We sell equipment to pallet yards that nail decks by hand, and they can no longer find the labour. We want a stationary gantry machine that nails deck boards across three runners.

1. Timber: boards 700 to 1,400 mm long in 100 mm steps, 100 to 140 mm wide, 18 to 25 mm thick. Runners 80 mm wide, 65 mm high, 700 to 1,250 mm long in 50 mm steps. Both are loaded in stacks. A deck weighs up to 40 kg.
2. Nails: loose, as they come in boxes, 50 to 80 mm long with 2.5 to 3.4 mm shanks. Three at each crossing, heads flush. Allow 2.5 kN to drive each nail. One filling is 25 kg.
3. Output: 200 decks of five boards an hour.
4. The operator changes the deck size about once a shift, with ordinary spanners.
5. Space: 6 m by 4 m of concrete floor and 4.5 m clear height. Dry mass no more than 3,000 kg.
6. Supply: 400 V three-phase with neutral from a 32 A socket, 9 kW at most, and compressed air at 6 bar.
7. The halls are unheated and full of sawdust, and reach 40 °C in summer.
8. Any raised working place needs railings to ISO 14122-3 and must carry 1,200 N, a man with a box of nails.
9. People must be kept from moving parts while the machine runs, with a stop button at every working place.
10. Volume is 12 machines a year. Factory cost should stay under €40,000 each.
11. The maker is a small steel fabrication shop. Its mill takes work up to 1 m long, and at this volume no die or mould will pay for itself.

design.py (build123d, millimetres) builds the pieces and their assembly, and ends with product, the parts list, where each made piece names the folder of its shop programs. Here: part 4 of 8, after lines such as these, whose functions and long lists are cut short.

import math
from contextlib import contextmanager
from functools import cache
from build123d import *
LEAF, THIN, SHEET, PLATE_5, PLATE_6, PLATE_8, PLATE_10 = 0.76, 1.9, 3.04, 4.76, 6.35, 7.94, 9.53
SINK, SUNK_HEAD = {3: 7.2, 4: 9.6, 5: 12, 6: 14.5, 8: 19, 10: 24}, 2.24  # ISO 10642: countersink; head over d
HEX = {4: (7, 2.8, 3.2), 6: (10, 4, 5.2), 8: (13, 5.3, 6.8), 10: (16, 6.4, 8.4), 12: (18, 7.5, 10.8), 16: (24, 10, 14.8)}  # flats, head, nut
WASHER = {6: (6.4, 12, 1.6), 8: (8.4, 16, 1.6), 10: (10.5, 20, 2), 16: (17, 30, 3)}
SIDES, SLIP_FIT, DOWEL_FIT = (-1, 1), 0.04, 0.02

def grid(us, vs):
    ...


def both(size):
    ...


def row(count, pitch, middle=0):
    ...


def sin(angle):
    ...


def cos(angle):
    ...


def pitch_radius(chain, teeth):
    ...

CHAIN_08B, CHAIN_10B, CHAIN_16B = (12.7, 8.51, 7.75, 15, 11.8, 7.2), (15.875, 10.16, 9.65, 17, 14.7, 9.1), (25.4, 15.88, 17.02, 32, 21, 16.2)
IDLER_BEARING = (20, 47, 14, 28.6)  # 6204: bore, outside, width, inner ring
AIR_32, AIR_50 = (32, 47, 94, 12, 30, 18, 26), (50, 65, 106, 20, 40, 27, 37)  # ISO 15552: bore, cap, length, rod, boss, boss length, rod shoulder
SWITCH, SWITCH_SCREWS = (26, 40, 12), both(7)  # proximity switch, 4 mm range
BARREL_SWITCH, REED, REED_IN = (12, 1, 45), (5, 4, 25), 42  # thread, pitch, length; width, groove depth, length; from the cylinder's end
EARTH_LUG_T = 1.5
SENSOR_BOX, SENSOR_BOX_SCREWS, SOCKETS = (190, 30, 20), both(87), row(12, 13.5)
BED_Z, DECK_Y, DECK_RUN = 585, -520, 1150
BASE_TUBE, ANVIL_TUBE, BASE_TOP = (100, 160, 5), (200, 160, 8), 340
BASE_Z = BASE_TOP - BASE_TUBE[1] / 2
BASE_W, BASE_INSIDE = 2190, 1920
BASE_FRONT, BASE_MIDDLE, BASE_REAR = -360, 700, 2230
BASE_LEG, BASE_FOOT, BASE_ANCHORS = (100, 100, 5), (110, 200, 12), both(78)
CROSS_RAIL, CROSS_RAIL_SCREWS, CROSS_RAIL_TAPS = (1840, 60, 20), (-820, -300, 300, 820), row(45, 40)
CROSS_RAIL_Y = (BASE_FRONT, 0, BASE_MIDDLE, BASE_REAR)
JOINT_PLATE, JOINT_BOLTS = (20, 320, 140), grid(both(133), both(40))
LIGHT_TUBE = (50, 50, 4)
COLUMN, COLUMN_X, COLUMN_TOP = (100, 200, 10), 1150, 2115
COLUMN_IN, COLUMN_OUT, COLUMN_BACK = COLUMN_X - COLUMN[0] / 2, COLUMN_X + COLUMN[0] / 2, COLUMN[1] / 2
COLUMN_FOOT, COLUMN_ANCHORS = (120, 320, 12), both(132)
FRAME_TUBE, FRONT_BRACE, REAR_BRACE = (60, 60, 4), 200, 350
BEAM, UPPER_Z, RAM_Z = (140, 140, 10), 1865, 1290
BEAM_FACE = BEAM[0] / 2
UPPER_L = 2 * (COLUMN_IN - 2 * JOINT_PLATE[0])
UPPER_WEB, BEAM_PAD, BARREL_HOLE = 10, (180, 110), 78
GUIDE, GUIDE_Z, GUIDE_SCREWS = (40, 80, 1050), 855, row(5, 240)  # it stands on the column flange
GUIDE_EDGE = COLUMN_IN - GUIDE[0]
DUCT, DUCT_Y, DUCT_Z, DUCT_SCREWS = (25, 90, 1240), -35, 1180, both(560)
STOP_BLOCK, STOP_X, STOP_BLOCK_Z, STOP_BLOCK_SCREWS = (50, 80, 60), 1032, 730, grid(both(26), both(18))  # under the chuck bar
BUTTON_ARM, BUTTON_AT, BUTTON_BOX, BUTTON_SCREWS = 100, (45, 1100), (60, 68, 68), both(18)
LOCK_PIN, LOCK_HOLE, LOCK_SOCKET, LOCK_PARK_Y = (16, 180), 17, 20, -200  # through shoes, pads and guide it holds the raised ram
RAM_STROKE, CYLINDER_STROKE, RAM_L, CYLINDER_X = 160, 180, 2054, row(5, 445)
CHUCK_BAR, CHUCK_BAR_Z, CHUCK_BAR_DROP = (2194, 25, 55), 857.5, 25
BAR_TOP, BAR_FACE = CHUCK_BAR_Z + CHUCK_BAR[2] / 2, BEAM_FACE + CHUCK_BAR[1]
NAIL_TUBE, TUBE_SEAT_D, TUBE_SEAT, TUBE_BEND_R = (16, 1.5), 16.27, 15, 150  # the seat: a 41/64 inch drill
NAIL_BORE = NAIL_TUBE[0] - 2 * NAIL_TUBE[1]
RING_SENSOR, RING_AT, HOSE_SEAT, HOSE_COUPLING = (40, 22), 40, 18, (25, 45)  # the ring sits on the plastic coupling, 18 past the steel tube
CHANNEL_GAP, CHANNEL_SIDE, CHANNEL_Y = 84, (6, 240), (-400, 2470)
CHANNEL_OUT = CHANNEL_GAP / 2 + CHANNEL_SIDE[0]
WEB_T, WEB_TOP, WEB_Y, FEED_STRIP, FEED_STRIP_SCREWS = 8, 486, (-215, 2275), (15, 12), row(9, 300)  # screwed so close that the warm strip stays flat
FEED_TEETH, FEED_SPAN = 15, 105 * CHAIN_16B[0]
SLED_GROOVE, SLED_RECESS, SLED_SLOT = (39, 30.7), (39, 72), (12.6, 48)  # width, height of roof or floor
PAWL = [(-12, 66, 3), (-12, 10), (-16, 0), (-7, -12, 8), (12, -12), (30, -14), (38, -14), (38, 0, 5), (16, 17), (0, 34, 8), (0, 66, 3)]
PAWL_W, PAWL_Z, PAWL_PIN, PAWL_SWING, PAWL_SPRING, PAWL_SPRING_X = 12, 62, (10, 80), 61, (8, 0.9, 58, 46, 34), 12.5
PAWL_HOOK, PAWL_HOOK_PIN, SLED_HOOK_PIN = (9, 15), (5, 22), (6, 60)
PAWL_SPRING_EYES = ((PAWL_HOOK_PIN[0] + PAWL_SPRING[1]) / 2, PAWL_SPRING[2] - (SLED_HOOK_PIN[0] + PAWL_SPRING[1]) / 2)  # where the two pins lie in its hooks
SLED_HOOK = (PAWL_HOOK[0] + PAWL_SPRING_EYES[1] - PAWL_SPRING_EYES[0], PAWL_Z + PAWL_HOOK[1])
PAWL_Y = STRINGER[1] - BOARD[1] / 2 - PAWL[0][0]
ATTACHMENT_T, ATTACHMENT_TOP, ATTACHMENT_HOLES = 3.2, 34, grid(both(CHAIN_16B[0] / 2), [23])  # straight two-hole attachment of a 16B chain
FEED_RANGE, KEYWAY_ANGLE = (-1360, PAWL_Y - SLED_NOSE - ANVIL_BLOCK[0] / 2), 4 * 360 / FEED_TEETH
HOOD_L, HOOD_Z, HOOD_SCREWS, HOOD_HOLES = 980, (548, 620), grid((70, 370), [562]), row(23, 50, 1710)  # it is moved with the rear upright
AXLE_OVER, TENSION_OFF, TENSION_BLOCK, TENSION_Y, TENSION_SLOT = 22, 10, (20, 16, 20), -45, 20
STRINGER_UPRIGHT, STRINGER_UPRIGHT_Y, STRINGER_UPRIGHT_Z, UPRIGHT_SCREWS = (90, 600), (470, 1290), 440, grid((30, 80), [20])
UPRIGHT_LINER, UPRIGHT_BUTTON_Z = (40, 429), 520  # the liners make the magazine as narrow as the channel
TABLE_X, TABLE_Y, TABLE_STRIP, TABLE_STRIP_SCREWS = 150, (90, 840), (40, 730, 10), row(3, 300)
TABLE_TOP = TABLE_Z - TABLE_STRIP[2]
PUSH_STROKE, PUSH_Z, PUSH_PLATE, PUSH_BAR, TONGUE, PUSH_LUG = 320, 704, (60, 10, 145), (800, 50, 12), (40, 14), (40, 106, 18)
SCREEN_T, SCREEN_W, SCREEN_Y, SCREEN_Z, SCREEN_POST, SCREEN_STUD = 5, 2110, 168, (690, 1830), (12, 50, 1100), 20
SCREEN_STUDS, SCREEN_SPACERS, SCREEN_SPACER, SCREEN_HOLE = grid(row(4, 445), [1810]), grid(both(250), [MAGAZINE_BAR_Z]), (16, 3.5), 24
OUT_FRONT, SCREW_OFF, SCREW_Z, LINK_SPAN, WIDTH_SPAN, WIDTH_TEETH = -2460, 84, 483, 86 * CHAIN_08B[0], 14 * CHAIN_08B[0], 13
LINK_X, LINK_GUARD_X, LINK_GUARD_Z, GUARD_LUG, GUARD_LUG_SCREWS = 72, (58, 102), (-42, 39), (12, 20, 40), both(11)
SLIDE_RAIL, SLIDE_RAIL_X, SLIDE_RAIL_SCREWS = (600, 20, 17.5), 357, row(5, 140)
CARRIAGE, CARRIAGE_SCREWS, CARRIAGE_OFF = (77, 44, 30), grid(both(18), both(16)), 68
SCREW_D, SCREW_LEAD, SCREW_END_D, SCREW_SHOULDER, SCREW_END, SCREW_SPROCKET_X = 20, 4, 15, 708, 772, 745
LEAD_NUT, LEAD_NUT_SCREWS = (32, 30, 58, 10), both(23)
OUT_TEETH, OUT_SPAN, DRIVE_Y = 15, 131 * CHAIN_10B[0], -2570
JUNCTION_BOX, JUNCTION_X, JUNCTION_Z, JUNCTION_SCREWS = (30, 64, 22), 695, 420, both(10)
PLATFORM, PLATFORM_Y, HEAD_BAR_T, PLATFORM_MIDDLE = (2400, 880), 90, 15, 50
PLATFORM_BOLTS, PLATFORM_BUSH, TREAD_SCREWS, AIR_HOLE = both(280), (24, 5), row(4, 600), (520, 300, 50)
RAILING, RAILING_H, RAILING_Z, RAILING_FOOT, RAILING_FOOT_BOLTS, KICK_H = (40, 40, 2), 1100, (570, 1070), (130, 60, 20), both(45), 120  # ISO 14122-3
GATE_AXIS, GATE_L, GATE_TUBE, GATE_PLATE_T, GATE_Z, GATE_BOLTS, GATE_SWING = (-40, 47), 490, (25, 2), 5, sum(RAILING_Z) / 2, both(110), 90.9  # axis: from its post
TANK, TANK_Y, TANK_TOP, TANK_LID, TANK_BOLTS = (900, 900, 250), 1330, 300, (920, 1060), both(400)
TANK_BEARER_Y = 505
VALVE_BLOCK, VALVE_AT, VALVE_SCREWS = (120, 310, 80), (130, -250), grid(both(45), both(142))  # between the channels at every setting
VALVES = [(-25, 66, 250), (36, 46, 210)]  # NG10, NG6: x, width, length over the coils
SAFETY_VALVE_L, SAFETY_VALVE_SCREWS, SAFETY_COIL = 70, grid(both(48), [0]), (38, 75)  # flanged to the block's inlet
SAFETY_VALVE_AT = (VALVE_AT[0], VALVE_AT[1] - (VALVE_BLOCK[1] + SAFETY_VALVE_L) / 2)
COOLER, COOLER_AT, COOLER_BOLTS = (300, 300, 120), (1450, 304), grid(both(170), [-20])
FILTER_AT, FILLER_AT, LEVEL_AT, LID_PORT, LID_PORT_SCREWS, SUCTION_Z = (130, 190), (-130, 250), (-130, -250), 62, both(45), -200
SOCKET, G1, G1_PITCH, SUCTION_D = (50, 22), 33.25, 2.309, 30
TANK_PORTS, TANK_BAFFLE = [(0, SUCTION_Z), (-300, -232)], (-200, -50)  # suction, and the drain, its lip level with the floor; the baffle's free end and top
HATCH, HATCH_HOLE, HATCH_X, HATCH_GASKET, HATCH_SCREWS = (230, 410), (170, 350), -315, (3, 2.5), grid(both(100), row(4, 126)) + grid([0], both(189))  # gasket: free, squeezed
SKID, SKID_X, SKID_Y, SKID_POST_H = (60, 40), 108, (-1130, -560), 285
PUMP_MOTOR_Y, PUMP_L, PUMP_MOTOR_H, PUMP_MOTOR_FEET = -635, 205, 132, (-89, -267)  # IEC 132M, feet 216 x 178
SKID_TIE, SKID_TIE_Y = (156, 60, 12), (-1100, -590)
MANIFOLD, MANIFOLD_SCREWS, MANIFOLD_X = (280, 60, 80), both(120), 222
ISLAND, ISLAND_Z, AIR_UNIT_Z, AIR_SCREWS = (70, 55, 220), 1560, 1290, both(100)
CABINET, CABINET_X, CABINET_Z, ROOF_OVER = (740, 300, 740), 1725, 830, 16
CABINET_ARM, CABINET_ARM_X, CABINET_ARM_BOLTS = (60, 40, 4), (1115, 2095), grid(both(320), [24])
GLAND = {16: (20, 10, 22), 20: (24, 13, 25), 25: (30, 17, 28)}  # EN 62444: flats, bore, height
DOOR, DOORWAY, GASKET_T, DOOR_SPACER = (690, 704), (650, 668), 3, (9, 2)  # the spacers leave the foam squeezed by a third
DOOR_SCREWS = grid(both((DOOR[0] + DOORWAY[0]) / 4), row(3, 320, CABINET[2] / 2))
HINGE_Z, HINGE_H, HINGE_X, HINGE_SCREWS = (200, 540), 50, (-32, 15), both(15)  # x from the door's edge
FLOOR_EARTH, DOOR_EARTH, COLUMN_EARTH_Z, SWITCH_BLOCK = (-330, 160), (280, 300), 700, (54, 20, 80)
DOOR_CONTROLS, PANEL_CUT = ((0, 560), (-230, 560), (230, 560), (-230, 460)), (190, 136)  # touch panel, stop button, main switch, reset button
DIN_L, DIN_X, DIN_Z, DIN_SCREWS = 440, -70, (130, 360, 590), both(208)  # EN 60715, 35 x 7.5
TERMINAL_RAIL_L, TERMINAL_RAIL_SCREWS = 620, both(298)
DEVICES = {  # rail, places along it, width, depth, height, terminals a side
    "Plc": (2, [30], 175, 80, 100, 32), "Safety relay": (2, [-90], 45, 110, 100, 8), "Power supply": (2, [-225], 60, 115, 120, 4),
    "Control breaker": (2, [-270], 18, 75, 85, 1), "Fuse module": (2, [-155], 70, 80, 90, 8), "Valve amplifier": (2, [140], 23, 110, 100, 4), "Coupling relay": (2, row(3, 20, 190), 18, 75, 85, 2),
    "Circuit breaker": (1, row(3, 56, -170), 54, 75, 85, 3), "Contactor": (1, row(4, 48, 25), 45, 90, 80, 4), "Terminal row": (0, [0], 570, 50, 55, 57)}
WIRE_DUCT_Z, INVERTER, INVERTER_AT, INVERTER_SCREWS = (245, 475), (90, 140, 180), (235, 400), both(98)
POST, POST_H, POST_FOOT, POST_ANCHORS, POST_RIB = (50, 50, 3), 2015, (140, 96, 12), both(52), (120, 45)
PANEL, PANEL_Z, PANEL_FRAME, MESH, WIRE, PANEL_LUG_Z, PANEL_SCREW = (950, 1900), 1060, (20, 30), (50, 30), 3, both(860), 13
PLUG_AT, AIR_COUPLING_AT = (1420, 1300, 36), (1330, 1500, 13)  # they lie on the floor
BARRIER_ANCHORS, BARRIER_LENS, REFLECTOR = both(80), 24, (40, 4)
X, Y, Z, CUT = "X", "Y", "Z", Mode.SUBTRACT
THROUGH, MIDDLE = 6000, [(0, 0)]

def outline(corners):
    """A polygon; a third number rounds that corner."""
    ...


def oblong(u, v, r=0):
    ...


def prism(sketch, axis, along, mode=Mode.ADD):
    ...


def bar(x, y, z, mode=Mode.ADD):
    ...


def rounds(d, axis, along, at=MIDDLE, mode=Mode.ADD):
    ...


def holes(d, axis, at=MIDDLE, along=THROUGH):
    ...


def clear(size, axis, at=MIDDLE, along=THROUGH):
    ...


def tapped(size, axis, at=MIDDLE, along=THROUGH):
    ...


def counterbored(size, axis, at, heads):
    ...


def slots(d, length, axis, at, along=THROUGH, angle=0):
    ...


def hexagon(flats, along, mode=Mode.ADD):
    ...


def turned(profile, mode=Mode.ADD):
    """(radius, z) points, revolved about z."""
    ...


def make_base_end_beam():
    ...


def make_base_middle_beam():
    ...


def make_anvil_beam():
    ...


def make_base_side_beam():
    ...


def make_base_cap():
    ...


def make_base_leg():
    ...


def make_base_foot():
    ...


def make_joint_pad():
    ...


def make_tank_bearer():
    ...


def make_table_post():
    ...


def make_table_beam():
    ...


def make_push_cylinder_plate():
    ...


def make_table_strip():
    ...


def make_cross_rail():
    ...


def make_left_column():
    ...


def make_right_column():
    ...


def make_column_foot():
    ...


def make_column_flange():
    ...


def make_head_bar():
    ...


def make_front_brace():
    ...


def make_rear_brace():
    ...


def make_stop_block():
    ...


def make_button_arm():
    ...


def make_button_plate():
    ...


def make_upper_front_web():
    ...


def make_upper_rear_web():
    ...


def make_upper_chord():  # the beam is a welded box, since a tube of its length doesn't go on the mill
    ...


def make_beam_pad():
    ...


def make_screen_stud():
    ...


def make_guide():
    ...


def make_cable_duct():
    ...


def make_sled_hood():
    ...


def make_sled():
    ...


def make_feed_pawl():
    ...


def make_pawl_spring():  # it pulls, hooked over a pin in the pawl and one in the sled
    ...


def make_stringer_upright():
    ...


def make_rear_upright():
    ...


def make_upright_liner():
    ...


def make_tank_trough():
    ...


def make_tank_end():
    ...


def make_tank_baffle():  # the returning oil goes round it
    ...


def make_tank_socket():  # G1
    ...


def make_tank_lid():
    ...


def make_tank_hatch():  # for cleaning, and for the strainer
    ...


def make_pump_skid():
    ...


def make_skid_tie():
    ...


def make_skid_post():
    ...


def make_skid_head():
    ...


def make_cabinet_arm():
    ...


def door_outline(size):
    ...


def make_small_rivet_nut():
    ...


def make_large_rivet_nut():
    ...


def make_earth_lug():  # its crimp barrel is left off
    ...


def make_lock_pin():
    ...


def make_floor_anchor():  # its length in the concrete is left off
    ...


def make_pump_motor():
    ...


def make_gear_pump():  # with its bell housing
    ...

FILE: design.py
def roller_chain(chain, teeth, centres):
    """A closed loop round equal sprockets at y = 0 and y = centres, a roller on top of each. Its plates run on as two bands"""
    pitch, roller, inside, outside, high, _ = chain
    r, run = pitch_radius(chain, teeth), round(centres / pitch)
    wrap = [(r * sin(360 * k / teeth), r * cos(360 * k / teeth)) for k in range(1, teeth // 2 + 1)]
    rollers = grid([k * pitch for k in range(run + 1)], [r]) + grid([(k + 0.5) * pitch for k in range(run)], [-r]) + [(centres + y, z) for y, z in wrap] + [(-y, z) for y, z in wrap]
    with BuildPart() as loop:
        with BuildSketch(Plane.YZ.offset(inside / 2), Plane.YZ.offset(-outside / 2)):
            with Locations((centres / 2, 0)):
                SlotCenterToCenter(centres, 2 * r + high)
                SlotCenterToCenter(centres, 2 * r - high, mode=CUT)
        extrude(amount=(outside - inside) / 2)
        with Locations(*[(0, y, z) for y, z in rollers]):
            Cylinder(roller / 2, inside, rotation=(0, 90, 0))
    return loop.part


@cache
def make_feed_chain():
    return roller_chain(CHAIN_16B, FEED_TEETH, FEED_SPAN)


@cache
def make_attachment_plate():  # an outer plate of the feed chain; the two pins that run through the chain's bushes are left off
    pitch, high = CHAIN_16B[0], CHAIN_16B[4]
    with BuildPart() as plate:
        prism(oblong(pitch + high, (-high / 2, ATTACHMENT_TOP), 6), X, ATTACHMENT_T)
        clear(6, X, ATTACHMENT_HOLES)
    return plate.part


@cache
def make_rail_chain():
    return roller_chain(CHAIN_10B, OUT_TEETH, OUT_SPAN)


@cache
def make_link_chain():
    return roller_chain(CHAIN_08B, WIDTH_TEETH, LINK_SPAN)


@cache
def make_width_chain():
    return roller_chain(CHAIN_08B, WIDTH_TEETH, WIDTH_SPAN)

@cache
def make_lead_screw():
    with BuildPart() as screw:
        rounds(SCREW_END_D, Z, 2 * SCREW_END)
        chamfer(screw.edges().filter_by(GeomType.CIRCLE), 1)
        rounds(SCREW_D, Z, 2 * SCREW_SHOULDER)
        bar((SCREW_END_D / 2 - 3, SCREW_D), 5, (-SCREW_SPROCKET_X - 2, -SCREW_SPROCKET_X - 22), CUT)  # DIN 6885
        bar((SCREW_D / 2 - 3.5, SCREW_D), 6, (LINK_X + 2, LINK_X + 22), CUT)
    return screw.part


@cache
def make_screw_key():
    with BuildPart() as key:
        bar((SCREW_END_D / 2 - 3, SCREW_END_D / 2 + 2), 5, (2, 22))
    return key.part


@cache
def make_link_key():
    with BuildPart() as key:
        bar((SCREW_D / 2 - 3.5, SCREW_D / 2 + 2.5), 6, (2, 22))
    return key.part


@cache
def make_lead_nut():
    with BuildPart() as nut:
        rounds(LEAD_NUT[0], Z, (-LEAD_NUT[1], 0))
        rounds(LEAD_NUT[2], Z, (0, LEAD_NUT[3]))
        holes(SCREW_D + 0.2, Z)
        clear(6, Z, grid(LEAD_NUT_SCREWS, [0]))
    return nut.part


def slide_rail_section(play):
    half, top = SLIDE_RAIL[1] / 2 + play, SLIDE_RAIL[2] + play
    side = [(half, 0), (half, 8), (half - 3, 10), (half - 3, 12), (half, 14), (half, top)]
    return outline(side + [(-y, z) for y, z in side[::-1]])


@cache
def make_slide_rail():
    with BuildPart() as rail:
        prism(slide_rail_section(0), X, SLIDE_RAIL[0])
        counterbored(5, Z, grid(SLIDE_RAIL_SCREWS, [0]), (9, SLIDE_RAIL[2]))
    return rail.part


@cache
def make_slide_carriage():
    with BuildPart() as carriage:
        bar(CARRIAGE[0] - 26, CARRIAGE[1], (5, CARRIAGE[2]))
        bar(CARRIAGE[0], CARRIAGE[1] - 2, (5, CARRIAGE[2] - 1))
        prism(slide_rail_section(0.1), X, THROUGH, CUT)
        tapped(5, Z, CARRIAGE_SCREWS, (CARRIAGE[2] - 9, CARRIAGE[2]))
    return carriage.part


@cache
def make_proximity_switch():
    with BuildPart() as switch:
        prism(oblong(*SWITCH[:2], 3), Z, (0, SWITCH[2]))
        counterbored(3, Z, grid(SWITCH_SCREWS, [0]), (7, SWITCH[2]))
    return switch.part


@cache
def make_photo_switch():  # it looks out of one end
    with BuildPart() as switch:
        add(make_proximity_switch())
        rounds(SWITCH[2] - 2, Y, (-SWITCH[1] / 2 - 1.5, -SWITCH[1] / 2), [(0, SWITCH[2] / 2)])
    return switch.part


@cache
def make_gate_switch():
    return make_proximity_switch()


@cache
def make_feed_switch():
    with BuildPart() as switch:
        rounds(BARREL_SWITCH[0], Z, (0, BARREL_SWITCH[2]))
        chamfer(switch.edges().sort_by(Axis.Z)[-1], 2)
        hexagon(17, (CHANNEL_SIDE[0], CHANNEL_SIDE[0] + 4))  # its lock nut
    return switch.part


@cache
def make_reed_switch():
    with BuildPart() as switch:
        bar((-REED[1], 1), REED[0], REED[2])
    return switch.part


@cache
def make_light_barrier():
    with BuildPart() as head:
        prism(oblong(56, 90, 5), Z, (0, 32))
        rounds(30, Z, (32, 40), [(0, BARRIER_LENS)])
        counterbored(3, Z, grid(SWITCH_SCREWS, [0]), (7, 40))
    return head.part


@cache
def make_reflector():
    with BuildPart() as reflector:
        prism(oblong(REFLECTOR[0], REFLECTOR[0], 3), Y, (-REFLECTOR[1], 0))
    return reflector.part


@cache
def make_nail_sensor():
    with BuildPart() as ring:
        rounds(RING_SENSOR[0], Z, (-RING_SENSOR[1], 0))
        chamfer(ring.edges().filter_by(GeomType.CIRCLE), 2)
        holes(HOSE_COUPLING[0], Z)
    return ring.part


@cache
def make_hose_coupling():  # tube, coupling and hose have one bore, so a nail's point finds no step
    with BuildPart() as coupling:
        rounds(HOSE_COUPLING[0], Z, (-HOSE_SEAT, HOSE_COUPLING[1]))
        chamfer(coupling.edges().filter_by(GeomType.CIRCLE), 1)
        holes(NAIL_BORE, Z)
        holes(NAIL_TUBE[0], Z, along=(-HOSE_SEAT, 0))
    return coupling.part


@cache
def make_grommet():
    r = AIR_HOLE[2] / 2
    with BuildPart() as grommet:
        turned([(r - 5, -3), (r + 2, -3), (r + 2, 0), (r, 0), (r, PLATE_5), (r + 5, PLATE_5), (r + 5, PLATE_5 + 3), (r - 5, PLATE_5 + 3)])
    return grommet.part


@cache
def make_sensor_box():
    with BuildPart() as box:
        prism(oblong(*SENSOR_BOX[:2], 4), Z, (0, SENSOR_BOX[2]))
        holes(8, Z, grid(SOCKETS, [0]), (SENSOR_BOX[2] - 6, SENSOR_BOX[2]))  # M8 sockets
        counterbored(4, Z, grid(SENSOR_BOX_SCREWS, [0]), (7, SENSOR_BOX[2]))
    return box.part


@cache
def make_junction_box():
    with BuildPart() as box:
        prism(oblong(*JUNCTION_BOX[:2], 3), Z, (0, JUNCTION_BOX[2]))
        counterbored(4, Z, grid([0], JUNCTION_SCREWS), (7, JUNCTION_BOX[2]))
    return box.part


@cache
def make_stop_button_box():
    with BuildPart() as box:
        prism(oblong(*BUTTON_BOX[1:], 6), X, (-BUTTON_BOX[0], 0))
        counterbored(4, X, grid(BUTTON_SCREWS, [0]), (-BUTTON_BOX[0], -7))
    return box.part


@cache
def make_stop_button_head():
    with BuildPart() as head:
        turned([(0, 0), (14, 0), (14, 16), (20, 18), (20, 30, 6), (0, 30)])
    return head.part


@cache
def make_door_stop_button():
    with BuildPart() as button:
        add(make_stop_button_head())
        rounds(22, Z, (-45, 0))
    return button.part


@cache
def make_reset_button():
    with BuildPart() as button:
        turned([(0, -45), (11, -45), (11, 0), (15, 0), (15, 11, 2), (11.5, 11), (11.5, 9), (0, 9)])
    return button.part


@cache
def make_main_handle():
    with BuildPart() as switch:
        prism(oblong(64, 64, 5), Z, (0, 8))
        prism(oblong(14, 56, 5), Z, (8, 32))
        rounds(22, Z, (-60, 0))
    return switch.part


@cache
def make_main_switch():
    wide, near, far = SWITCH_BLOCK
    with BuildPart() as block:
        prism(oblong(wide, wide, 4), Z, (-far, -near))
        holes(22, Z, along=(-60, 0))
    return block.part


@cache
def make_door_gasket():
    with BuildPart() as gasket:
        prism(door_outline(DOOR), Y, (0, GASKET_T))
        prism(door_outline(DOORWAY), Y, THROUGH, CUT)
        holes(DOOR_SPACER[0], Y, DOOR_SCREWS)
    return gasket.part


@cache
def make_door_spacer():
    with BuildPart() as spacer:
        rounds(DOOR_SPACER[0], Z, (0, DOOR_SPACER[1]))
        clear(4, Z)
    return spacer.part


@cache
def make_door_hinge():  # the door is screwed shut, so both leaves are drawn as one
    high = DOOR_SPACER[1] + THIN
    with BuildPart() as hinge:
        bar((HINGE_X[0] - 9, 0), (high, high + 2), HINGE_H)
        bar((1, HINGE_X[1] + 8), (0, high + 1), HINGE_H)
        rounds(9, Z, HINGE_H, [(1, high + 4.6)])
        clear(4, Y, grid(HINGE_X, HINGE_SCREWS))
    return hinge.part


@cache
def make_control_nut():
    with BuildPart() as nut:
        hexagon(28, (0, 6))
        tapped(22, Z)
    return nut.part


@cache
def make_touch_panel():
    with BuildPart() as panel:
        prism(oblong(PANEL_CUT[0] + 20, PANEL_CUT[1] + 20, 6), Y, (0, 6))
        bar(PANEL_CUT[0] - 36, (5.5, 6), PANEL_CUT[1] - 40, CUT)
        bar(PANEL_CUT[0], (-36, 0), PANEL_CUT[1])
    return panel.part


def din_section():
    side = [(0, 13.5), (6.5, 13.5), (6.5, 17.5), (7.5, 17.5), (7.5, 12.5), (1, 12.5)]
    return outline(side + [(y, -z) for y, z in side[::-1]])


@cache
def make_din_rail():
    with BuildPart() as rail:
        prism(din_section(), X, DIN_L)
        clear(4, Y, grid(DIN_SCREWS, [0]))
    return rail.part


@cache
def make_terminal_rail():
    with BuildPart() as rail:
        prism(din_section(), X, TERMINAL_RAIL_L)
        clear(4, Y, grid(TERMINAL_RAIL_SCREWS, [0]))
    return rail.part


def din_device(wide, deep, high, poles):
    """A housing that hooks behind the rail's lips, with a row of terminals on each shoulder."""
    with BuildPart() as device:
        bar(wide, (4, 0.7 * deep), high)
        bar(wide, (4, deep), 0.55 * high)
        bar(THROUGH, (4, 6.5), 31, CUT)
        bar(THROUGH, (6.5, 7.5), 35, CUT)
        holes(4, Y, grid(row(poles, wide / poles), both(0.39 * high)), (0.7 * deep - 4, deep))
    return device.part


@cache
def make_plc():
    return din_device(*DEVICES["Plc"][2:])


@cache
def make_safety_relay():
    return din_device(*DEVICES["Safety relay"][2:])


@cache
def make_power_supply():
    return din_device(*DEVICES["Power supply"][2:])


@cache
def make_circuit_breaker():
    return din_device(*DEVICES["Circuit breaker"][2:])


@cache
def make_control_breaker():
    return din_device(*DEVICES["Control breaker"][2:])


@cache
def make_contactor():
    return din_device(*DEVICES["Contactor"][2:])


@cache
def make_fuse_module():
    return din_device(*DEVICES["Fuse module"][2:])


@cache
def make_valve_amplifier():
    return din_device(*DEVICES["Valve amplifier"][2:])


@cache
def make_coupling_relay():
    return din_device(*DEVICES["Coupling relay"][2:])


@cache
def make_terminal_row():
    wide, deep, high, poles = DEVICES["Terminal row"][2:]
    lower_deck = din_device(wide, deep, high, poles)
    with BuildPart() as terminals:
        add(lower_deck)
        holes(4, Y, grid(row(poles, wide / poles), both(0.17 * high)), (deep - 4, deep))
    return terminals.part


@cache
def make_inverter():
    with BuildPart() as inverter:
        bar(INVERTER[0], (0, INVERTER[1]), INVERTER[2])
        bar(INVERTER[0], (0, 4), INVERTER[2] + 32)
        bar(50, (INVERTER[1] - 1, INVERTER[1]), (20, 70), CUT)
        clear(4, Y, grid([0], INVERTER_SCREWS))
    return inverter.part


@cache
def make_wiring_duct():
    with BuildPart() as duct:
        bar(DIN_L, (0, 40), 40)
        bar(THROUGH, (2, 40), 36, CUT)
        slots(6, 40, Z, grid(row(17, 25), [35]), angle=90)
        clear(4, Y, grid(DIN_SCREWS, [0]))
    return duct.part


def cable_gland(d):
    flats, bore, height = GLAND[d]
    with BuildPart() as gland:
        rounds(d, Z, (-10, 0))
        hexagon(flats, (0, 6))
        turned([(0, 6), (flats / 2 - 1, 6), (flats / 2 - 1, height, 3), (0, height)])
        holes(bore, Z)
    return gland.part


def gland_nut(d):
    with BuildPart() as nut:
        hexagon(GLAND[d][0] + 2, (0, 5))
        tapped(d, Z)
    return nut.part


@cache
def make_signal_gland():
    return cable_gland(16)


@cache
def make_signal_gland_nut():
    return gland_nut(16)


@cache
def make_motor_gland():
    return cable_gland(20)


@cache
def make_motor_gland_nut():
    return gland_nut(20)


@cache
def make_mains_gland():
    return cable_gland(25)


@cache
def make_mains_gland_nut():
    return gland_nut(25)


@cache
def make_valve_block():
    top = VALVE_BLOCK[2]
    with BuildPart() as block:
        bar(*VALVE_BLOCK[:2], (0, top))
        for x, wide, length in VALVES:
            bar((x - wide / 2, x + wide / 2), 0.36 * length, (top, top + wide + 14))
            rounds(wide - 8, Y, length, [(x, top + 36)])
        counterbored(6, Z, VALVE_SCREWS, (10, top))
    return block.part


@cache
def make_safety_valve():  # without current it shuts the block's inlet and lets the pump run to the tank
    (wide, _, top), (coil, high) = VALVE_BLOCK, SAFETY_COIL
    with BuildPart() as valve:
        bar(wide, SAFETY_VALVE_L, (0, top))
        rounds(coil, Z, (top, top + high), grid(both(coil / 2 + 1), [0]))
        counterbored(6, Z, SAFETY_VALVE_SCREWS, (10, top))
    return valve.part


@cache
def make_oil_cooler():  # its flange is on x = 0, and its fan blows down
    deep, wide, high = COOLER
    with BuildPart() as cooler:
        bar((-deep, 0), wide, high)
        bar((-5, 0), 2 * COOLER_BOLTS[1][0] + 30, (-high / 2, 20))
        for y in row(11, 22):
            bar((40 - deep, -30), (y - 6, y + 6), (high / 2 - 4, high / 2), CUT)
        for d in (240, 190, 140):
            with Locations((-deep / 2, 0, -high / 2)):
                Torus(d / 2, 6, mode=CUT)
        clear(8, X, COOLER_BOLTS)
    return cooler.part


@cache
def make_ram_manifold():
    with BuildPart() as block:
        bar(MANIFOLD[0], (0, MANIFOLD[1]), MANIFOLD[2])
        rounds(30, X, (-MANIFOLD[0] / 2 - 40, 0), [(MANIFOLD[1] / 2 + 8, -15)])  # load-holding cartridge
        counterbored(8, Y, grid(MANIFOLD_SCREWS, [0]), (10, MANIFOLD[1]))
    return block.part


def lid_unit(head, high, stem, deep):
    with BuildPart() as unit:
        prism(oblong(110, 84, 30), Z, (0, 8))
        turned([(0, -deep), (stem / 2, -deep), (stem / 2, 0), (head / 2, 0), (head / 2, high, 6), (0, high)])
        clear(6, Z, grid(LID_PORT_SCREWS, [0]))
    return unit.part


@cache
def make_return_filter():
    return lid_unit(74, 70, 60, 190)


@cache
def make_filler_breather():
    return lid_unit(70, 55, 50, 90)


@cache
def make_oil_switch():
    return lid_unit(40, 50, 20, 180)


@cache
def make_suction_fitting():
    with BuildPart() as fitting:
        rounds(G1, Z, (-16, 0))
        hexagon(41, (0, 12))
        rounds(32, Z, (12, 50))
        holes(26, Z)
    return fitting.part


@cache
def make_suction_strainer():
    with BuildPart() as strainer:
        rounds(G1, Z, (-16, 0))
        hexagon(41, (0, 12))
        rounds(70, Z, (12, 140))
        holes(26, Z, along=(-16, 135))
    return strainer.part


@cache
def make_hatch_gasket():
    with BuildPart() as gasket:
        prism(oblong(*HATCH, 15), Z, (0, HATCH_GASKET[0]))
        prism(oblong(*HATCH_HOLE, 20), Z, THROUGH, CUT)
        clear(6, Z, HATCH_SCREWS)
    return gasket.part


@cache
def make_drain_plug():
    with BuildPart() as plug:
        rounds(G1, Z, (-16, 0))
        hexagon(41, (0, 12))
    return plug.part


@cache
def make_valve_island():
    with BuildPart() as island:
        bar(ISLAND[0], (0, 8), ISLAND[2])
        for z in row(5, 36):
            bar(ISLAND[0], (0, ISLAND[1]), (z - 17, z + 17))
        clear(6, Y, grid([0], AIR_SCREWS))
    return island.part


@cache
def make_air_service_unit():
    with BuildPart() as unit:
        bar(50, (0, 8), ISLAND[2])
        bar(60, (0, 70), (0, 50))
        rounds(46, Z, (-85, 0), [(0, 42)])
        rounds(36, Z, (50, 85), [(0, 42)])
        rounds(42, Y, (70, 90), [(0, 25)])
        clear(6, Y, grid([0], AIR_SCREWS))
    return unit.part


@cache
def make_mains_plug():  # IEC 60309, 32 A
    r = PLUG_AT[2]
    with BuildPart() as plug:
        turned([(0, 0), (18, 0), (20, 30), (r - 4, 50), (r - 4, 105), (r, 105), (r, 120), (31.5, 120), (31.5, 165), (29, 165), (29, 125), (0, 125)])
        rounds(6, Z, (125, 160), [(15 * sin(a), 15 * cos(a)) for a in range(0, 360, 72)])
    return plug.part


@cache
def make_air_coupling():
    r = AIR_COUPLING_AT[2]
    with BuildPart() as coupling:
        turned([(4, 0), (8, 0), (8, 20), (r, 20), (r, 60), (6, 60), (6, 35), (4, 35)])
    return coupling.part


@cache
def make_mesh_panel():
    """The lugs lie on the posts' faces at x = 0, the panel behind them."""
    (wide, high), (thick, rim) = PANEL, PANEL_FRAME
    middle = -POST[0] / 2
    with BuildPart() as panel:
        bar((middle - thick / 2, middle + thick / 2), wide - 8, high)
        for s in SIDES:
            bar(THROUGH, wide - 8 - 2 * rim, (s * thick / 2, s * (high / 2 - thick)), CUT)
        rounds(WIRE, Z, high - thick, grid([middle + WIRE / 2 + 0.1], row((wide - 2 * rim) // MESH[0], MESH[0])))
        rounds(WIRE, Y, wide - rim, [(middle - WIRE / 2 - 0.1, z) for z in row((high - 2 * thick) // MESH[1], MESH[1])])
        for s, z in grid(SIDES, PANEL_LUG_Z):
            bar((middle, 3), (s * (wide / 2 - 4), s * (wide / 2 - 8)), (z - 15, z + 15))
            bar((0, 3), (s * (wide / 2 - 8), s * (wide / 2 + 23)), (z - 15, z + 15))
        clear(6, X, grid(both(wide / 2 + PANEL_SCREW), PANEL_LUG_Z))
    return panel.part


@cache
def make_gate_hinge():  # z is its axis; the closing spring is inside
    post = RAILING[1] / 2 - GATE_AXIS[1]
    with BuildPart() as hinge:
        bar((-15, RAILING[0] / 2 - GATE_AXIS[0]), (post, post + GATE_PLATE_T), 280)
        bar(10, (post, 0), 160)
        rounds(GATE_TUBE[0] + 11, Z, 160)
        holes(GATE_TUBE[0] + 0.3, Z)
        clear(8, Y, grid([-GATE_AXIS[0]], GATE_BOLTS))
    return hinge.part


@cache
def make_gate_leaf():
    (d, wall), high = GATE_TUBE, RAILING_Z[1] - RAILING_Z[0]
    path = Plane.XZ * oblong((-GATE_L, 0), high, 60).wire()
    with BuildPart() as leaf:
        with BuildSketch():
            Circle(d / 2)
            Circle(d / 2 - wall, mode=CUT)
        sweep(path=path)
        holes(5, Z, [(-GATE_L / 2, 0)], (-high, -high / 2))  # vent
        for s in SIDES:
            rounds(d + 9, Z, (s * 80.1, s * 90))
        bar((-GATE_L - 8, -GATE_L + 4), (RAILING[1] / 2 - GATE_AXIS[1], 1 - d / 2 + wall), (60, 120))  # strike
    return leaf.part


@cache
def make_nail():
    with BuildPart() as nail:
        turned([(0, 0), (3.5, 0), (3.5, -1), (1.55, -1), (1.55, -66), (0, -70)])
    return nail.part


# ==== Fitting. Each call places copies, gives them to a body and adds a step to the order of assembly.
# Screws are class 10.9; all that have no lock nut, but for the earth screws, go in with medium thread locker.
UP, DOWN, RIGHT, LEFT, BACK, FRONT = (Vector(v) for v in ((0, 0, 1), (0, 0, -1), (1, 0, 0), (-1, 0, 0), (0, 1, 0), (0, -1, 0)))
PLACES, SHAPES, BODIES, JOINS, ORDER, GROUPS = {}, {}, {"frame": []}, [], [], []
JOINTS, STOPS, LOOPS, COUPLES, FOLLOWERS, SPRINGS, BENDS, DRIVES, CABLES, MOUNTED = ([] for _ in range(10))
NOW = {"place": Location(), "body": "frame", "steps": ORDER}
HALF_TURN, UPSIDE_DOWN = Rot(0, 0, 180), Rot(0, 180, 0)


def name_of(make):
    return make.__name__[5:].replace("_", " ").capitalize()


def stand(at, z, x=None):
    """The place at a point, with the piece's z (and x) along these directions."""
    return Location(Plane(at, x_dir=x or (BACK if abs(z.X) > 0.9 else RIGHT), z_dir=z))


def sided(s, x, y, z, turn=HALF_TURN):
    """A place on the right (s = 1), or turned round on the left."""
    return Pos(s * x, y, z) * (turn if s < 0 else Location())


def point(at):
    return [round(v, 3) for v in (NOW["place"] * Pos(*at)).position]


def heading(way):
    return [round(v, 5) for v in (NOW["place"] * Pos(*way)).position - NOW["place"].position]


@contextmanager
def within(place=Location(), body=None):
    before = dict(NOW)
    NOW.update(place=before["place"] * place, body=body or before["body"])
    yield
    NOW.update(before)


def step(copies, way=UP, travel=200, path=None, **how):
    if path:
        how["path"] = [heading(move) for move in path]
    elif not how:
        how = {"from": heading(way), "travel": travel}
    NOW["steps"].append({"put": copies, **how})


def put(make, *places, name=None, body=None, too=False, **how):
    """too: these copies come in with those of the step before."""
    name, copies = name or name_of(make), []
    for place in places:
        PLACES.setdefault(name, []).append(NOW["place"] * (place if isinstance(place, Location) else Pos(*place)))
        copies.append(f"{name}-{len(PLACES[name])}")
        SHAPES[copies[-1]] = (make, PLACES[name][-1])
    BODIES.setdefault(body or NOW["body"], []).extend(copies)
    NOW["steps"][-1]["put"].extend(copies) if too else step(list(copies), **how)
    return copies


def join(kind, copies, others):
    JOINS.extend([a, b, kind] for a, b in zip(copies, others * len(copies)))


@contextmanager
def aside(name, **how):
    """What is put inside is built on the bench, and then comes in as one."""
    GROUPS.append(name)
    name, before, steps = f"{name} {GROUPS.count(name)}", NOW["steps"], []
    NOW["steps"] = steps
    yield
    NOW["steps"] = before
    before.append({"group": name, "steps": steps})
    step(["@" + name], **how)


@cache
def envelope(make):
    box = make().bounding_box()
    return Pos(box.center()) * Box(*box.size)


def abut(a, b):
    """Whether two copies meet along a seam."""
    (make_a, place_a), (make_b, place_b) = SHAPES[a], SHAPES[b]
    p, q = (place_a * envelope(make_a)).bounding_box(), (place_b * envelope(make_b)).bounding_box()
    laps = sorted(min(p1, q1) - max(p0, q0) for p0, p1, q0, q1 in zip(p.min, p.max, q.min, q.max))
    return laps[0] > -0.01 and laps[1] > 1 and (place_a * make_a()).distance_to(place_b * make_b()) < 0.01


@contextmanager
def weldment(name, **how):
    """Built aside and MAG fillet welded (aluminium: TIG) wherever its pieces meet."""
    first = len(SHAPES)
    with aside(name, **how):
        yield
    copies = list(SHAPES)[first:]
    JOINS.extend([a, b, "weld"] for k, a in enumerate(copies) for b in copies[:k] if abut(a, b))


def seats(way, level, at):
    """Places on the plane that faces this way at this level."""
    k = [abs(v) for v in way].index(1)
    return [stand((*p[:k], level, *p[k:]), way) for p in at]


def bolts(d, length, way, level, at, **how):
    return put(None, *seats(way, level, at), name=f"Hex bolt M{d}x{length}", way=way, **how or {"travel": length + 5})


def screws(d, length, way, level, at, **how):
    return put(None, *seats(way, level, at), name=f"Cap screw M{d}x{length}", way=way, **how or {"travel": length + d + 5})


def sunk_screws(d, length, way, face, at, beyond=5):
    under = Pos(0, 0, (SUNK_HEAD * d - SINK[d]) / 2)
    return put(None, *[seat * under for seat in seats(way, face, at)], name=f"Countersunk screw M{d}x{length}", way=way, travel=length + beyond)


def nuts(d, way, level, at, travel=30, **how):
    return put(None, *seats(way, level, at), name=f"Nut M{d}", way=way, travel=travel, **how)


def washers(d, way, level, at, **how):
    return put(None, *seats(way, level, at), name=f"Washer M{d}", way=way, **how or {"travel": 10})


def rivet_nuts(d, way, level, at, host):
    join("crimp", put({6: make_small_rivet_nut, 8: make_large_rivet_nut}[d], *seats(way, level, at), way=way, travel=20), [host])


def earth_screw(way, level, through, at):
    put(make_earth_lug, *seats(way, level, [at]), way=way, travel=10)
    screws(6, 12, way, level + EARTH_LUG_T * sum(way), [at])
    if through:
        nuts(6, -way, level - through * sum(way), [at], 10)


def set_screw(d, length, axis_at, way, tip, travel=17):
    """Its tip stands this far from the axis."""
    return put(None, stand(Vector(axis_at) + way * (tip + length), way), name=f"Set screw M{d}x{length}", way=way, travel=travel)


def cross_pin(size, at, host, x=0):
    """A dowel pressed in along x."""
    join("press", put(None, stand((x - size[1] / 2, *at), RIGHT), name=f"Dowel {size[0]}x{size[1]}", way=RIGHT), host)


def anchor(at):
    MOUNTED.extend(put(make_floor_anchor, *seats(UP, 0, at), travel=40))


def switch(make, place):
    with within(place):
        put(make, (0, 0, 0), travel=20)
        screws(3, 12, UP, 7, grid(SWITCH_SCREWS, [0]), travel=50)


def barrel_switches(way, at):
    """Screwed through a channel's side, flush with its inner face."""
    put(make_feed_switch, *seats(way, way.X * CHANNEL_GAP / 2, at), way=way, travel=20)


def reed_places(face, stroke):
    return [face * Pos((AIR_32[1] - 3) / 2, 0, z) for z in (-REED_IN, REED_IN - AIR_32[2] - stroke)]


def reed_switches(barrel, face, stroke):
    join("clamp", put(make_reed_switch, *reed_places(face, stroke), way=RIGHT, travel=10), [barrel])  # their own clamps


def stop_button(place, head, screw_length=12):
    """The box stands on the place's -x side; its head looks this way."""
    with within(place):
        put(make_stop_button_box, (0, 0, 0), way=LEFT, travel=80)
        put(make_stop_button_head, stand(LEFT * BUTTON_BOX[0] / 2 + head * BUTTON_BOX[1] / 2, head), too=True)
        screws(4, screw_length, LEFT, -7, grid(BUTTON_SCREWS, [0]), travel=80)


def sensor_box(place):
    with within(place):
        put(make_sensor_box, (0, 0, 0), travel=20)
        screws(4, 12, UP, 7, grid(SENSOR_BOX_SCREWS, [0]), travel=80)


def joint(name, kind, on, at, axis, limits=None, **more):
    """The joint has the name of the body that it moves."""
    JOINTS.append({"name": name, "type": kind, "on": on, "moves": name, "at": point(at), "axis": heading(axis), **({"range": list(limits)} if limits else {}), **more})


def stop(name, at, a, b):
    STOPS.append({"joint": name, "at": at, "between": [a, b]})


def drive(name, fixed, moving, rated, peak, speed, **more):
    DRIVES.append({"joint": name, "by": [fixed, moving], "rated": rated, "peak": peak, "speed": speed, **more})


def fit_base():
    side_x, leg_x, ends = (BASE_INSIDE + BASE_TUBE[0]) / 2, (BASE_W - BASE_LEG[0]) / 2, (BASE_FRONT, BASE_REAR)
    with weldment("base"):
        put(make_base_end_beam, (0, BASE_FRONT, BASE_Z))
        put(make_base_side_beam, *[(x, sum(ends) / 2, BASE_Z) for x in both(side_x)])
        put(make_base_end_beam, (0, BASE_REAR, BASE_Z))
        put(make_anvil_beam, (0, 0, BASE_Z))
        put(make_base_middle_beam, (0, BASE_MIDDLE, BASE_Z))
        put(make_tank_bearer, *[(0, TANK_Y + y, TANK_TOP - LIGHT_TUBE[1] / 2) for y in both(TANK_BEARER_Y)])
        put(make_base_cap, *[(x, y, BASE_Z) for x, y in grid(both((BASE_W + PLATE_5) / 2), ends)])
        put(make_base_leg, *[(x, y, BASE_FOOT[2]) for x, y in grid(both(leg_x), ends)], way=DOWN)
        MOUNTED.extend(put(make_base_foot, *[(x, y, BASE_FOOT[2] / 2) for x, y in grid(both(leg_x), ends)], way=DOWN))
        put(make_joint_pad, *[(x, 0, BASE_Z) for x in both(COLUMN_IN - 1.5 * JOINT_PLATE[0])])
        put(make_table_post, *[(x, BASE_MIDDLE - (BASE_TUBE[0] + LIGHT_TUBE[1]) / 2, BASE_Z - BASE_TUBE[1] / 4) for x in both(TABLE_X)])
        put(make_table_beam, *[(x, sum(TABLE_Y) / 2, TABLE_TOP - LIGHT_TUBE[1] / 2) for x in both(TABLE_X)])
        put(make_push_cylinder_plate, *[(x, TABLE_Y[1], PUSH_Z) for x in both(TABLE_X)])
    anchor([(x, y + dy) for (x, y), dy in grid(grid(both(leg_x), ends), BASE_ANCHORS)])
    for y, beam in ((BASE_FRONT, "Base end beam-1"), (BASE_MIDDLE, "Base middle beam-1"), (BASE_REAR, "Base end beam-2")):
        rivet_nuts(8, UP, BASE_TOP, grid(CROSS_RAIL_SCREWS, [y]), beam)
    put(make_cross_rail, *[(0, y, BASE_TOP) for y in CROSS_RAIL_Y])
    for y in CROSS_RAIL_Y:
        sunk_screws(8, 40, UP, BASE_TOP + CROSS_RAIL[2], grid(CROSS_RAIL_SCREWS, [y]))
    with within(Pos(0, sum(TABLE_Y) / 2, TABLE_TOP)):
        put(make_table_strip, *[(x, 0, 0) for x in both(TABLE_X)])
        sunk_screws(5, 20, UP, TABLE_STRIP[2], grid(both(TABLE_X), TABLE_STRIP_SCREWS))
    sensor_box(stand((0, BASE_MIDDLE - BASE_TUBE[0] / 2, BASE_Z), FRONT))
    join("rests", put(make_lock_pin, *[(x, LOCK_PARK_Y, BASE_TOP) for x in both(side_x)]), ["Base side beam-1", "Base side beam-2"])


def fit_hydraulic_unit():
    with within(Pos(0, TANK_Y, TANK_TOP)):
        wall = TANK[1] / 2 + SHEET
        for k, y in enumerate(both(TANK_BEARER_Y), 1):
            rivet_nuts(8, UP, 0, grid(TANK_BOLTS, [y]), f"Tank bearer-{k}")
        with weldment("tank", path=[UP * 270, BACK * 100, UP * 400]):
            put(make_tank_trough, (0, 0, 0))
            put(make_tank_baffle, (0, 0, 0))
            put(make_tank_end, *[(0, y, 0) for y in both(wall - SHEET / 2)])
            put(make_tank_socket, *[(x, y, z) for (x, z), y in grid(TANK_PORTS, both(wall + SOCKET[1] / 2))], (0, (SOCKET[1] - TANK[1]) / 2, SUCTION_Z))
            put(make_tank_lid, (0, 0, 0))
        bolts(8, 30, UP, PLATE_6, grid(TANK_BOLTS, both(TANK_BEARER_Y)))
        put(make_suction_fitting, stand((0, -wall - SOCKET[1], SUCTION_Z), FRONT), way=FRONT, travel=30)
        for way, ports in ((BACK, TANK_PORTS), (FRONT, TANK_PORTS[1:])):
            put(make_drain_plug, *seats(way, way.Y * (wall + SOCKET[1]), ports), way=way, travel=30)
        put(make_suction_strainer, stand((0, SOCKET[1] - TANK[1] / 2, SUCTION_Z), BACK), path=[BACK * 30, RIGHT * HATCH_X, BACK * 300, UP * 300])
        with within(Pos(HATCH_X, 0, PLATE_6)):
            put(make_hatch_gasket, (0, 0, 0))
            put(make_tank_hatch, (0, 0, HATCH_GASKET[1]))
            screws(6, 16, UP, HATCH_GASKET[1] + PLATE_6, HATCH_SCREWS)
        for make, at, held in ((make_valve_block, VALVE_AT, VALVE_SCREWS), (make_safety_valve, SAFETY_VALVE_AT, SAFETY_VALVE_SCREWS)):
            with within(Pos(*at, PLATE_6)):
                put(make, (0, 0, 0))
                screws(6, 16, UP, 10, held, travel=100)
        for make, at in ((make_return_filter, FILTER_AT), (make_filler_breather, FILLER_AT), (make_oil_switch, LEVEL_AT)):
            with within(Pos(*at, PLATE_6)):
                put(make, (0, 0, 0))
                screws(6, 16, UP, 8, grid(LID_PORT_SCREWS, [0]))
    with within(Pos(BASE_INSIDE / 2, *COOLER_AT)):
        rivet_nuts(8, LEFT, 0, COOLER_BOLTS, "Base side beam-2")
        put(make_oil_cooler, (0, 0, 0))
        bolts(8, 20, LEFT, -5, COOLER_BOLTS)
    with weldment("pump skid"):
        put(make_pump_skid, *[(x, SKID_Y[0], SKID[1] / 2) for x in both(SKID_X)])
        MOUNTED.extend(put(make_skid_tie, *[(0, y, SKID_TIE[2] / 2) for y in SKID_TIE_Y]))
        put(make_skid_post, *[(x, SKID_TIE_Y[0], SKID[1]) for x in both(SKID_X)])
        put(make_skid_head, (0, SKID_TIE_Y[0], SKID[1] + SKID_POST_H + SKID_TIE[2] / 2))
    anchor(grid([0], SKID_TIE_Y))
    flange = stand((0, PUMP_MOTOR_Y, SKID[1] + PUMP_MOTOR_H), BACK, LEFT)
    put(make_pump_motor, flange)
    put(make_gear_pump, flange, too=True)
    for x in both(SKID_X):
        bolts(10, 30, UP, SKID[1] + 16, [(x, PUMP_MOTOR_Y + y) for y in PUMP_MOTOR_FEET])

def fit_portal():
    for s in SIDES:
        x, out = s * COLUMN_X, RIGHT * s
        with weldment("side frame", way=out):
            put(make_right_column if s > 0 else make_left_column, (x, 0, 0))
            MOUNTED.extend(put(make_column_foot, (x, 0, COLUMN_FOOT[2] / 2), way=DOWN))
            put(make_column_flange, (s * (COLUMN_IN - JOINT_PLATE[0] / 2), 0, BASE_Z), way=-out)
            put(make_joint_pad, (s * (COLUMN_IN - JOINT_PLATE[0] / 2), 0, UPPER_Z), way=-out)
            put(make_head_bar, sided(s, COLUMN_X, PLATFORM_Y, COLUMN_TOP))
            for make, reach, way in ((make_front_brace, FRONT_BRACE, FRONT), (make_rear_brace, REAR_BRACE, BACK)):
                put(make, stand((x, way.Y * (COLUMN_BACK + reach / 2), COLUMN_TOP - reach / 2), UP - way, UP + way), way=out)
            if s > 0:
                put(make_cabinet_arm, (CABINET_X, COLUMN_BACK + CABINET_ARM[0] / 2, CABINET_Z - CABINET_ARM[1] / 2), way=BACK)
            else:
                put(make_button_arm, (-COLUMN_OUT - BUTTON_ARM / 2, *BUTTON_AT), way=LEFT)
                put(make_button_plate, (-COLUMN_OUT - BUTTON_ARM, *BUTTON_AT), way=LEFT)
        with within(Pos(0, 0, BASE_Z)):
            washers(16, out, s * COLUMN_IN, JOINT_BOLTS)
            bolts(16, 40, out, s * (COLUMN_IN + WASHER[16][2]), JOINT_BOLTS)
        anchor(grid([x], COLUMN_ANCHORS))
        put(make_guide, sided(s, COLUMN_IN, 0, GUIDE_Z), way=FRONT)
        sunk_screws(10, 50, -out, s * GUIDE_EDGE, [(0, GUIDE_Z + z) for z in GUIDE_SCREWS])
        put(make_stop_block, sided(s, GUIDE_EDGE, 0, STOP_BLOCK_Z), way=-out, travel=100)
        screws(12, 70, -out, s * (GUIDE_EDGE - STOP_BLOCK[0]), [(y, STOP_BLOCK_Z + z) for y, z in STOP_BLOCK_SCREWS])
        # The chuck bar lands on these two screws and the ram on the chuck bar, so they alone set the nail depth: 6 either way for boards of 16 to 28, half a turn more to sink the heads.
        with aside("stop screw", travel=50):
            screw, = bolts(16, 60, UP, BAR_TOP - CHUCK_BAR[2] - CHUCK_BAR_DROP - HEX[16][1], [(s * STOP_X, 0)])
            nuts(16, DOWN, STOP_BLOCK_Z + STOP_BLOCK[2] / 2 + HEX[16][2], [(s * STOP_X, 0)], 45)
        stop("chuck bar", CHUCK_BAR_DROP, f"Bar tie-{1 + (s > 0)}", screw)
        put(make_cable_duct, sided(s, COLUMN_OUT, DUCT_Y, DUCT_Z), way=out)
        screws(5, 8, out, s * (COLUMN_OUT + THIN), [(DUCT_Y, DUCT_Z + z) for z in DUCT_SCREWS])
    with within(Pos(0, 0, UPPER_Z)):
        with weldment("upper beam", travel=350):
            put(make_upper_rear_web, (0, BEAM_FACE - UPPER_WEB / 2, 0))
            put(make_upper_chord, *[(0, 0, z) for z in both((BEAM[1] - PLATE_8) / 2)], way=FRONT)
            put(make_upper_front_web, (0, UPPER_WEB / 2 - BEAM_FACE, 0), way=FRONT)
            put(make_column_flange, *[(x, 0, 0) for x in both((UPPER_L + JOINT_PLATE[0]) / 2)])
            put(make_beam_pad, *[(x, 0, -BEAM[1] / 2) for x in CYLINDER_X], way=DOWN)
            put(make_screen_stud, *[(x, SCREEN_Y, z - UPPER_Z) for x, z in SCREEN_STUDS], way=BACK)
        for s in SIDES:
            washers(16, LEFT * s, s * UPPER_L / 2, JOINT_BOLTS)
            bolts(16, 40, LEFT * s, s * (UPPER_L / 2 - WASHER[16][2]), JOINT_BOLTS)


def fit_idler(name, on, inside, make_wheel, make_ring, make_spacer, make_axle):
    """An idler between two slotted cheeks; two screws through its axle push it back."""
    with aside("idler", way=BACK):
        wheel, = put(make_wheel, stand((0, 0, 0), RIGHT, UP), body=name)
        put(make_ring, stand((0, 0, 0), RIGHT), too=True)
        for s in SIDES:
            put(make_spacer, stand((s * (inside + IDLER_BEARING[2]) / 4, 0, 0), RIGHT), way=RIGHT * s)
    put(make_axle, stand((0, 0, 0), RIGHT, UP), way=RIGHT, travel=inside + 70)
    bolts(8, 60, BACK, TENSION_Y + TENSION_BLOCK[1] / 2 + 60, grid(both(inside / 2 + PLATE_6 + TENSION_OFF), [0]))
    joint(name, "hinge", on, (0, 0, 0), RIGHT)
    return wheel


def fit_sled(name, pawl_name):
    hook, eye = [(PAWL_SPRING_X, PAWL_HOOK[0] - PAWL_SPRING_EYES[0] + y, SLED_HOOK[1]) for y in (0, PAWL_SPRING[2])]
    with within(Pos(0, PAWL_Y, WEB_TOP), name), aside("sled", way=BACK, travel=1800):
        sled = put(make_sled, (0, 0, 0))
        with within(Pos(0, 0, PAWL_Z), pawl_name), aside("pawl"):
            pawl = put(make_feed_pawl, (0, 0, 0))
            cross_pin(PAWL_HOOK_PIN, PAWL_HOOK, pawl, (SLED_RECESS[0] - PAWL_HOOK_PIN[1] - 1) / 2)  # too near the wall for the hook to slip off
            spring, = put(make_pawl_spring, stand(Vector(hook) + DOWN * PAWL_Z, BACK, UP), body=name, way=RIGHT)
        cross_pin(PAWL_PIN, (0, PAWL_Z), sled)
        cross_pin(SLED_HOOK_PIN, SLED_HOOK, sled)
        joint(name, "slide", "frame", (0, PAWL[0][0], PAWL_Z + PAWL[0][1]), FRONT, FEED_RANGE)
        joint(pawl_name, "hinge", name, (0, 0, PAWL_Z), RIGHT, (0, PAWL_SWING))
        SPRINGS.append({"copy": spring, "from": [pawl_name, point(hook)], "to": [name, point(eye)]})
        for at in (0, PAWL_SWING):
            stop(pawl_name, at, *pawl, *sled)
    return sled[0]


def magazine_button(x):
    return Pos(x, STRINGER_UPRIGHT_Y[1], STRINGER_UPRIGHT_Z + UPRIGHT_BUTTON_Z) * Rot(0, 0, -90) * Rot(90, 0, 0)


def fit_stringer_magazine():
    for make, y, s in zip((make_stringer_upright, make_rear_upright), STRINGER_UPRIGHT_Y, (1, -1)):
        with within(sided(s, 0, y, STRINGER_UPRIGHT_Z)):
            with weldment("upright"):
                put(make, (0, 0, 0))
                put(make_upright_liner, *[(x, STRINGER_UPRIGHT[0] / 2, STRINGER_UPRIGHT[1]) for x in both(CHANNEL_OUT - CHANNEL_SIDE[0] / 2)])
            for side in SIDES:
                screws(6, 12, RIGHT * side, side * (CHANNEL_OUT + SHEET), UPRIGHT_SCREWS)
    with within(Pos(0, STRINGER_UPRIGHT_Y[1], 0)):
        put(make_sled_hood, (0, 0, BED_Z))
        for side in SIDES:
            screws(5, 8, RIGHT * side, side * (CHANNEL_GAP / 2 + PLATE_6 + THIN), HOOD_SCREWS)
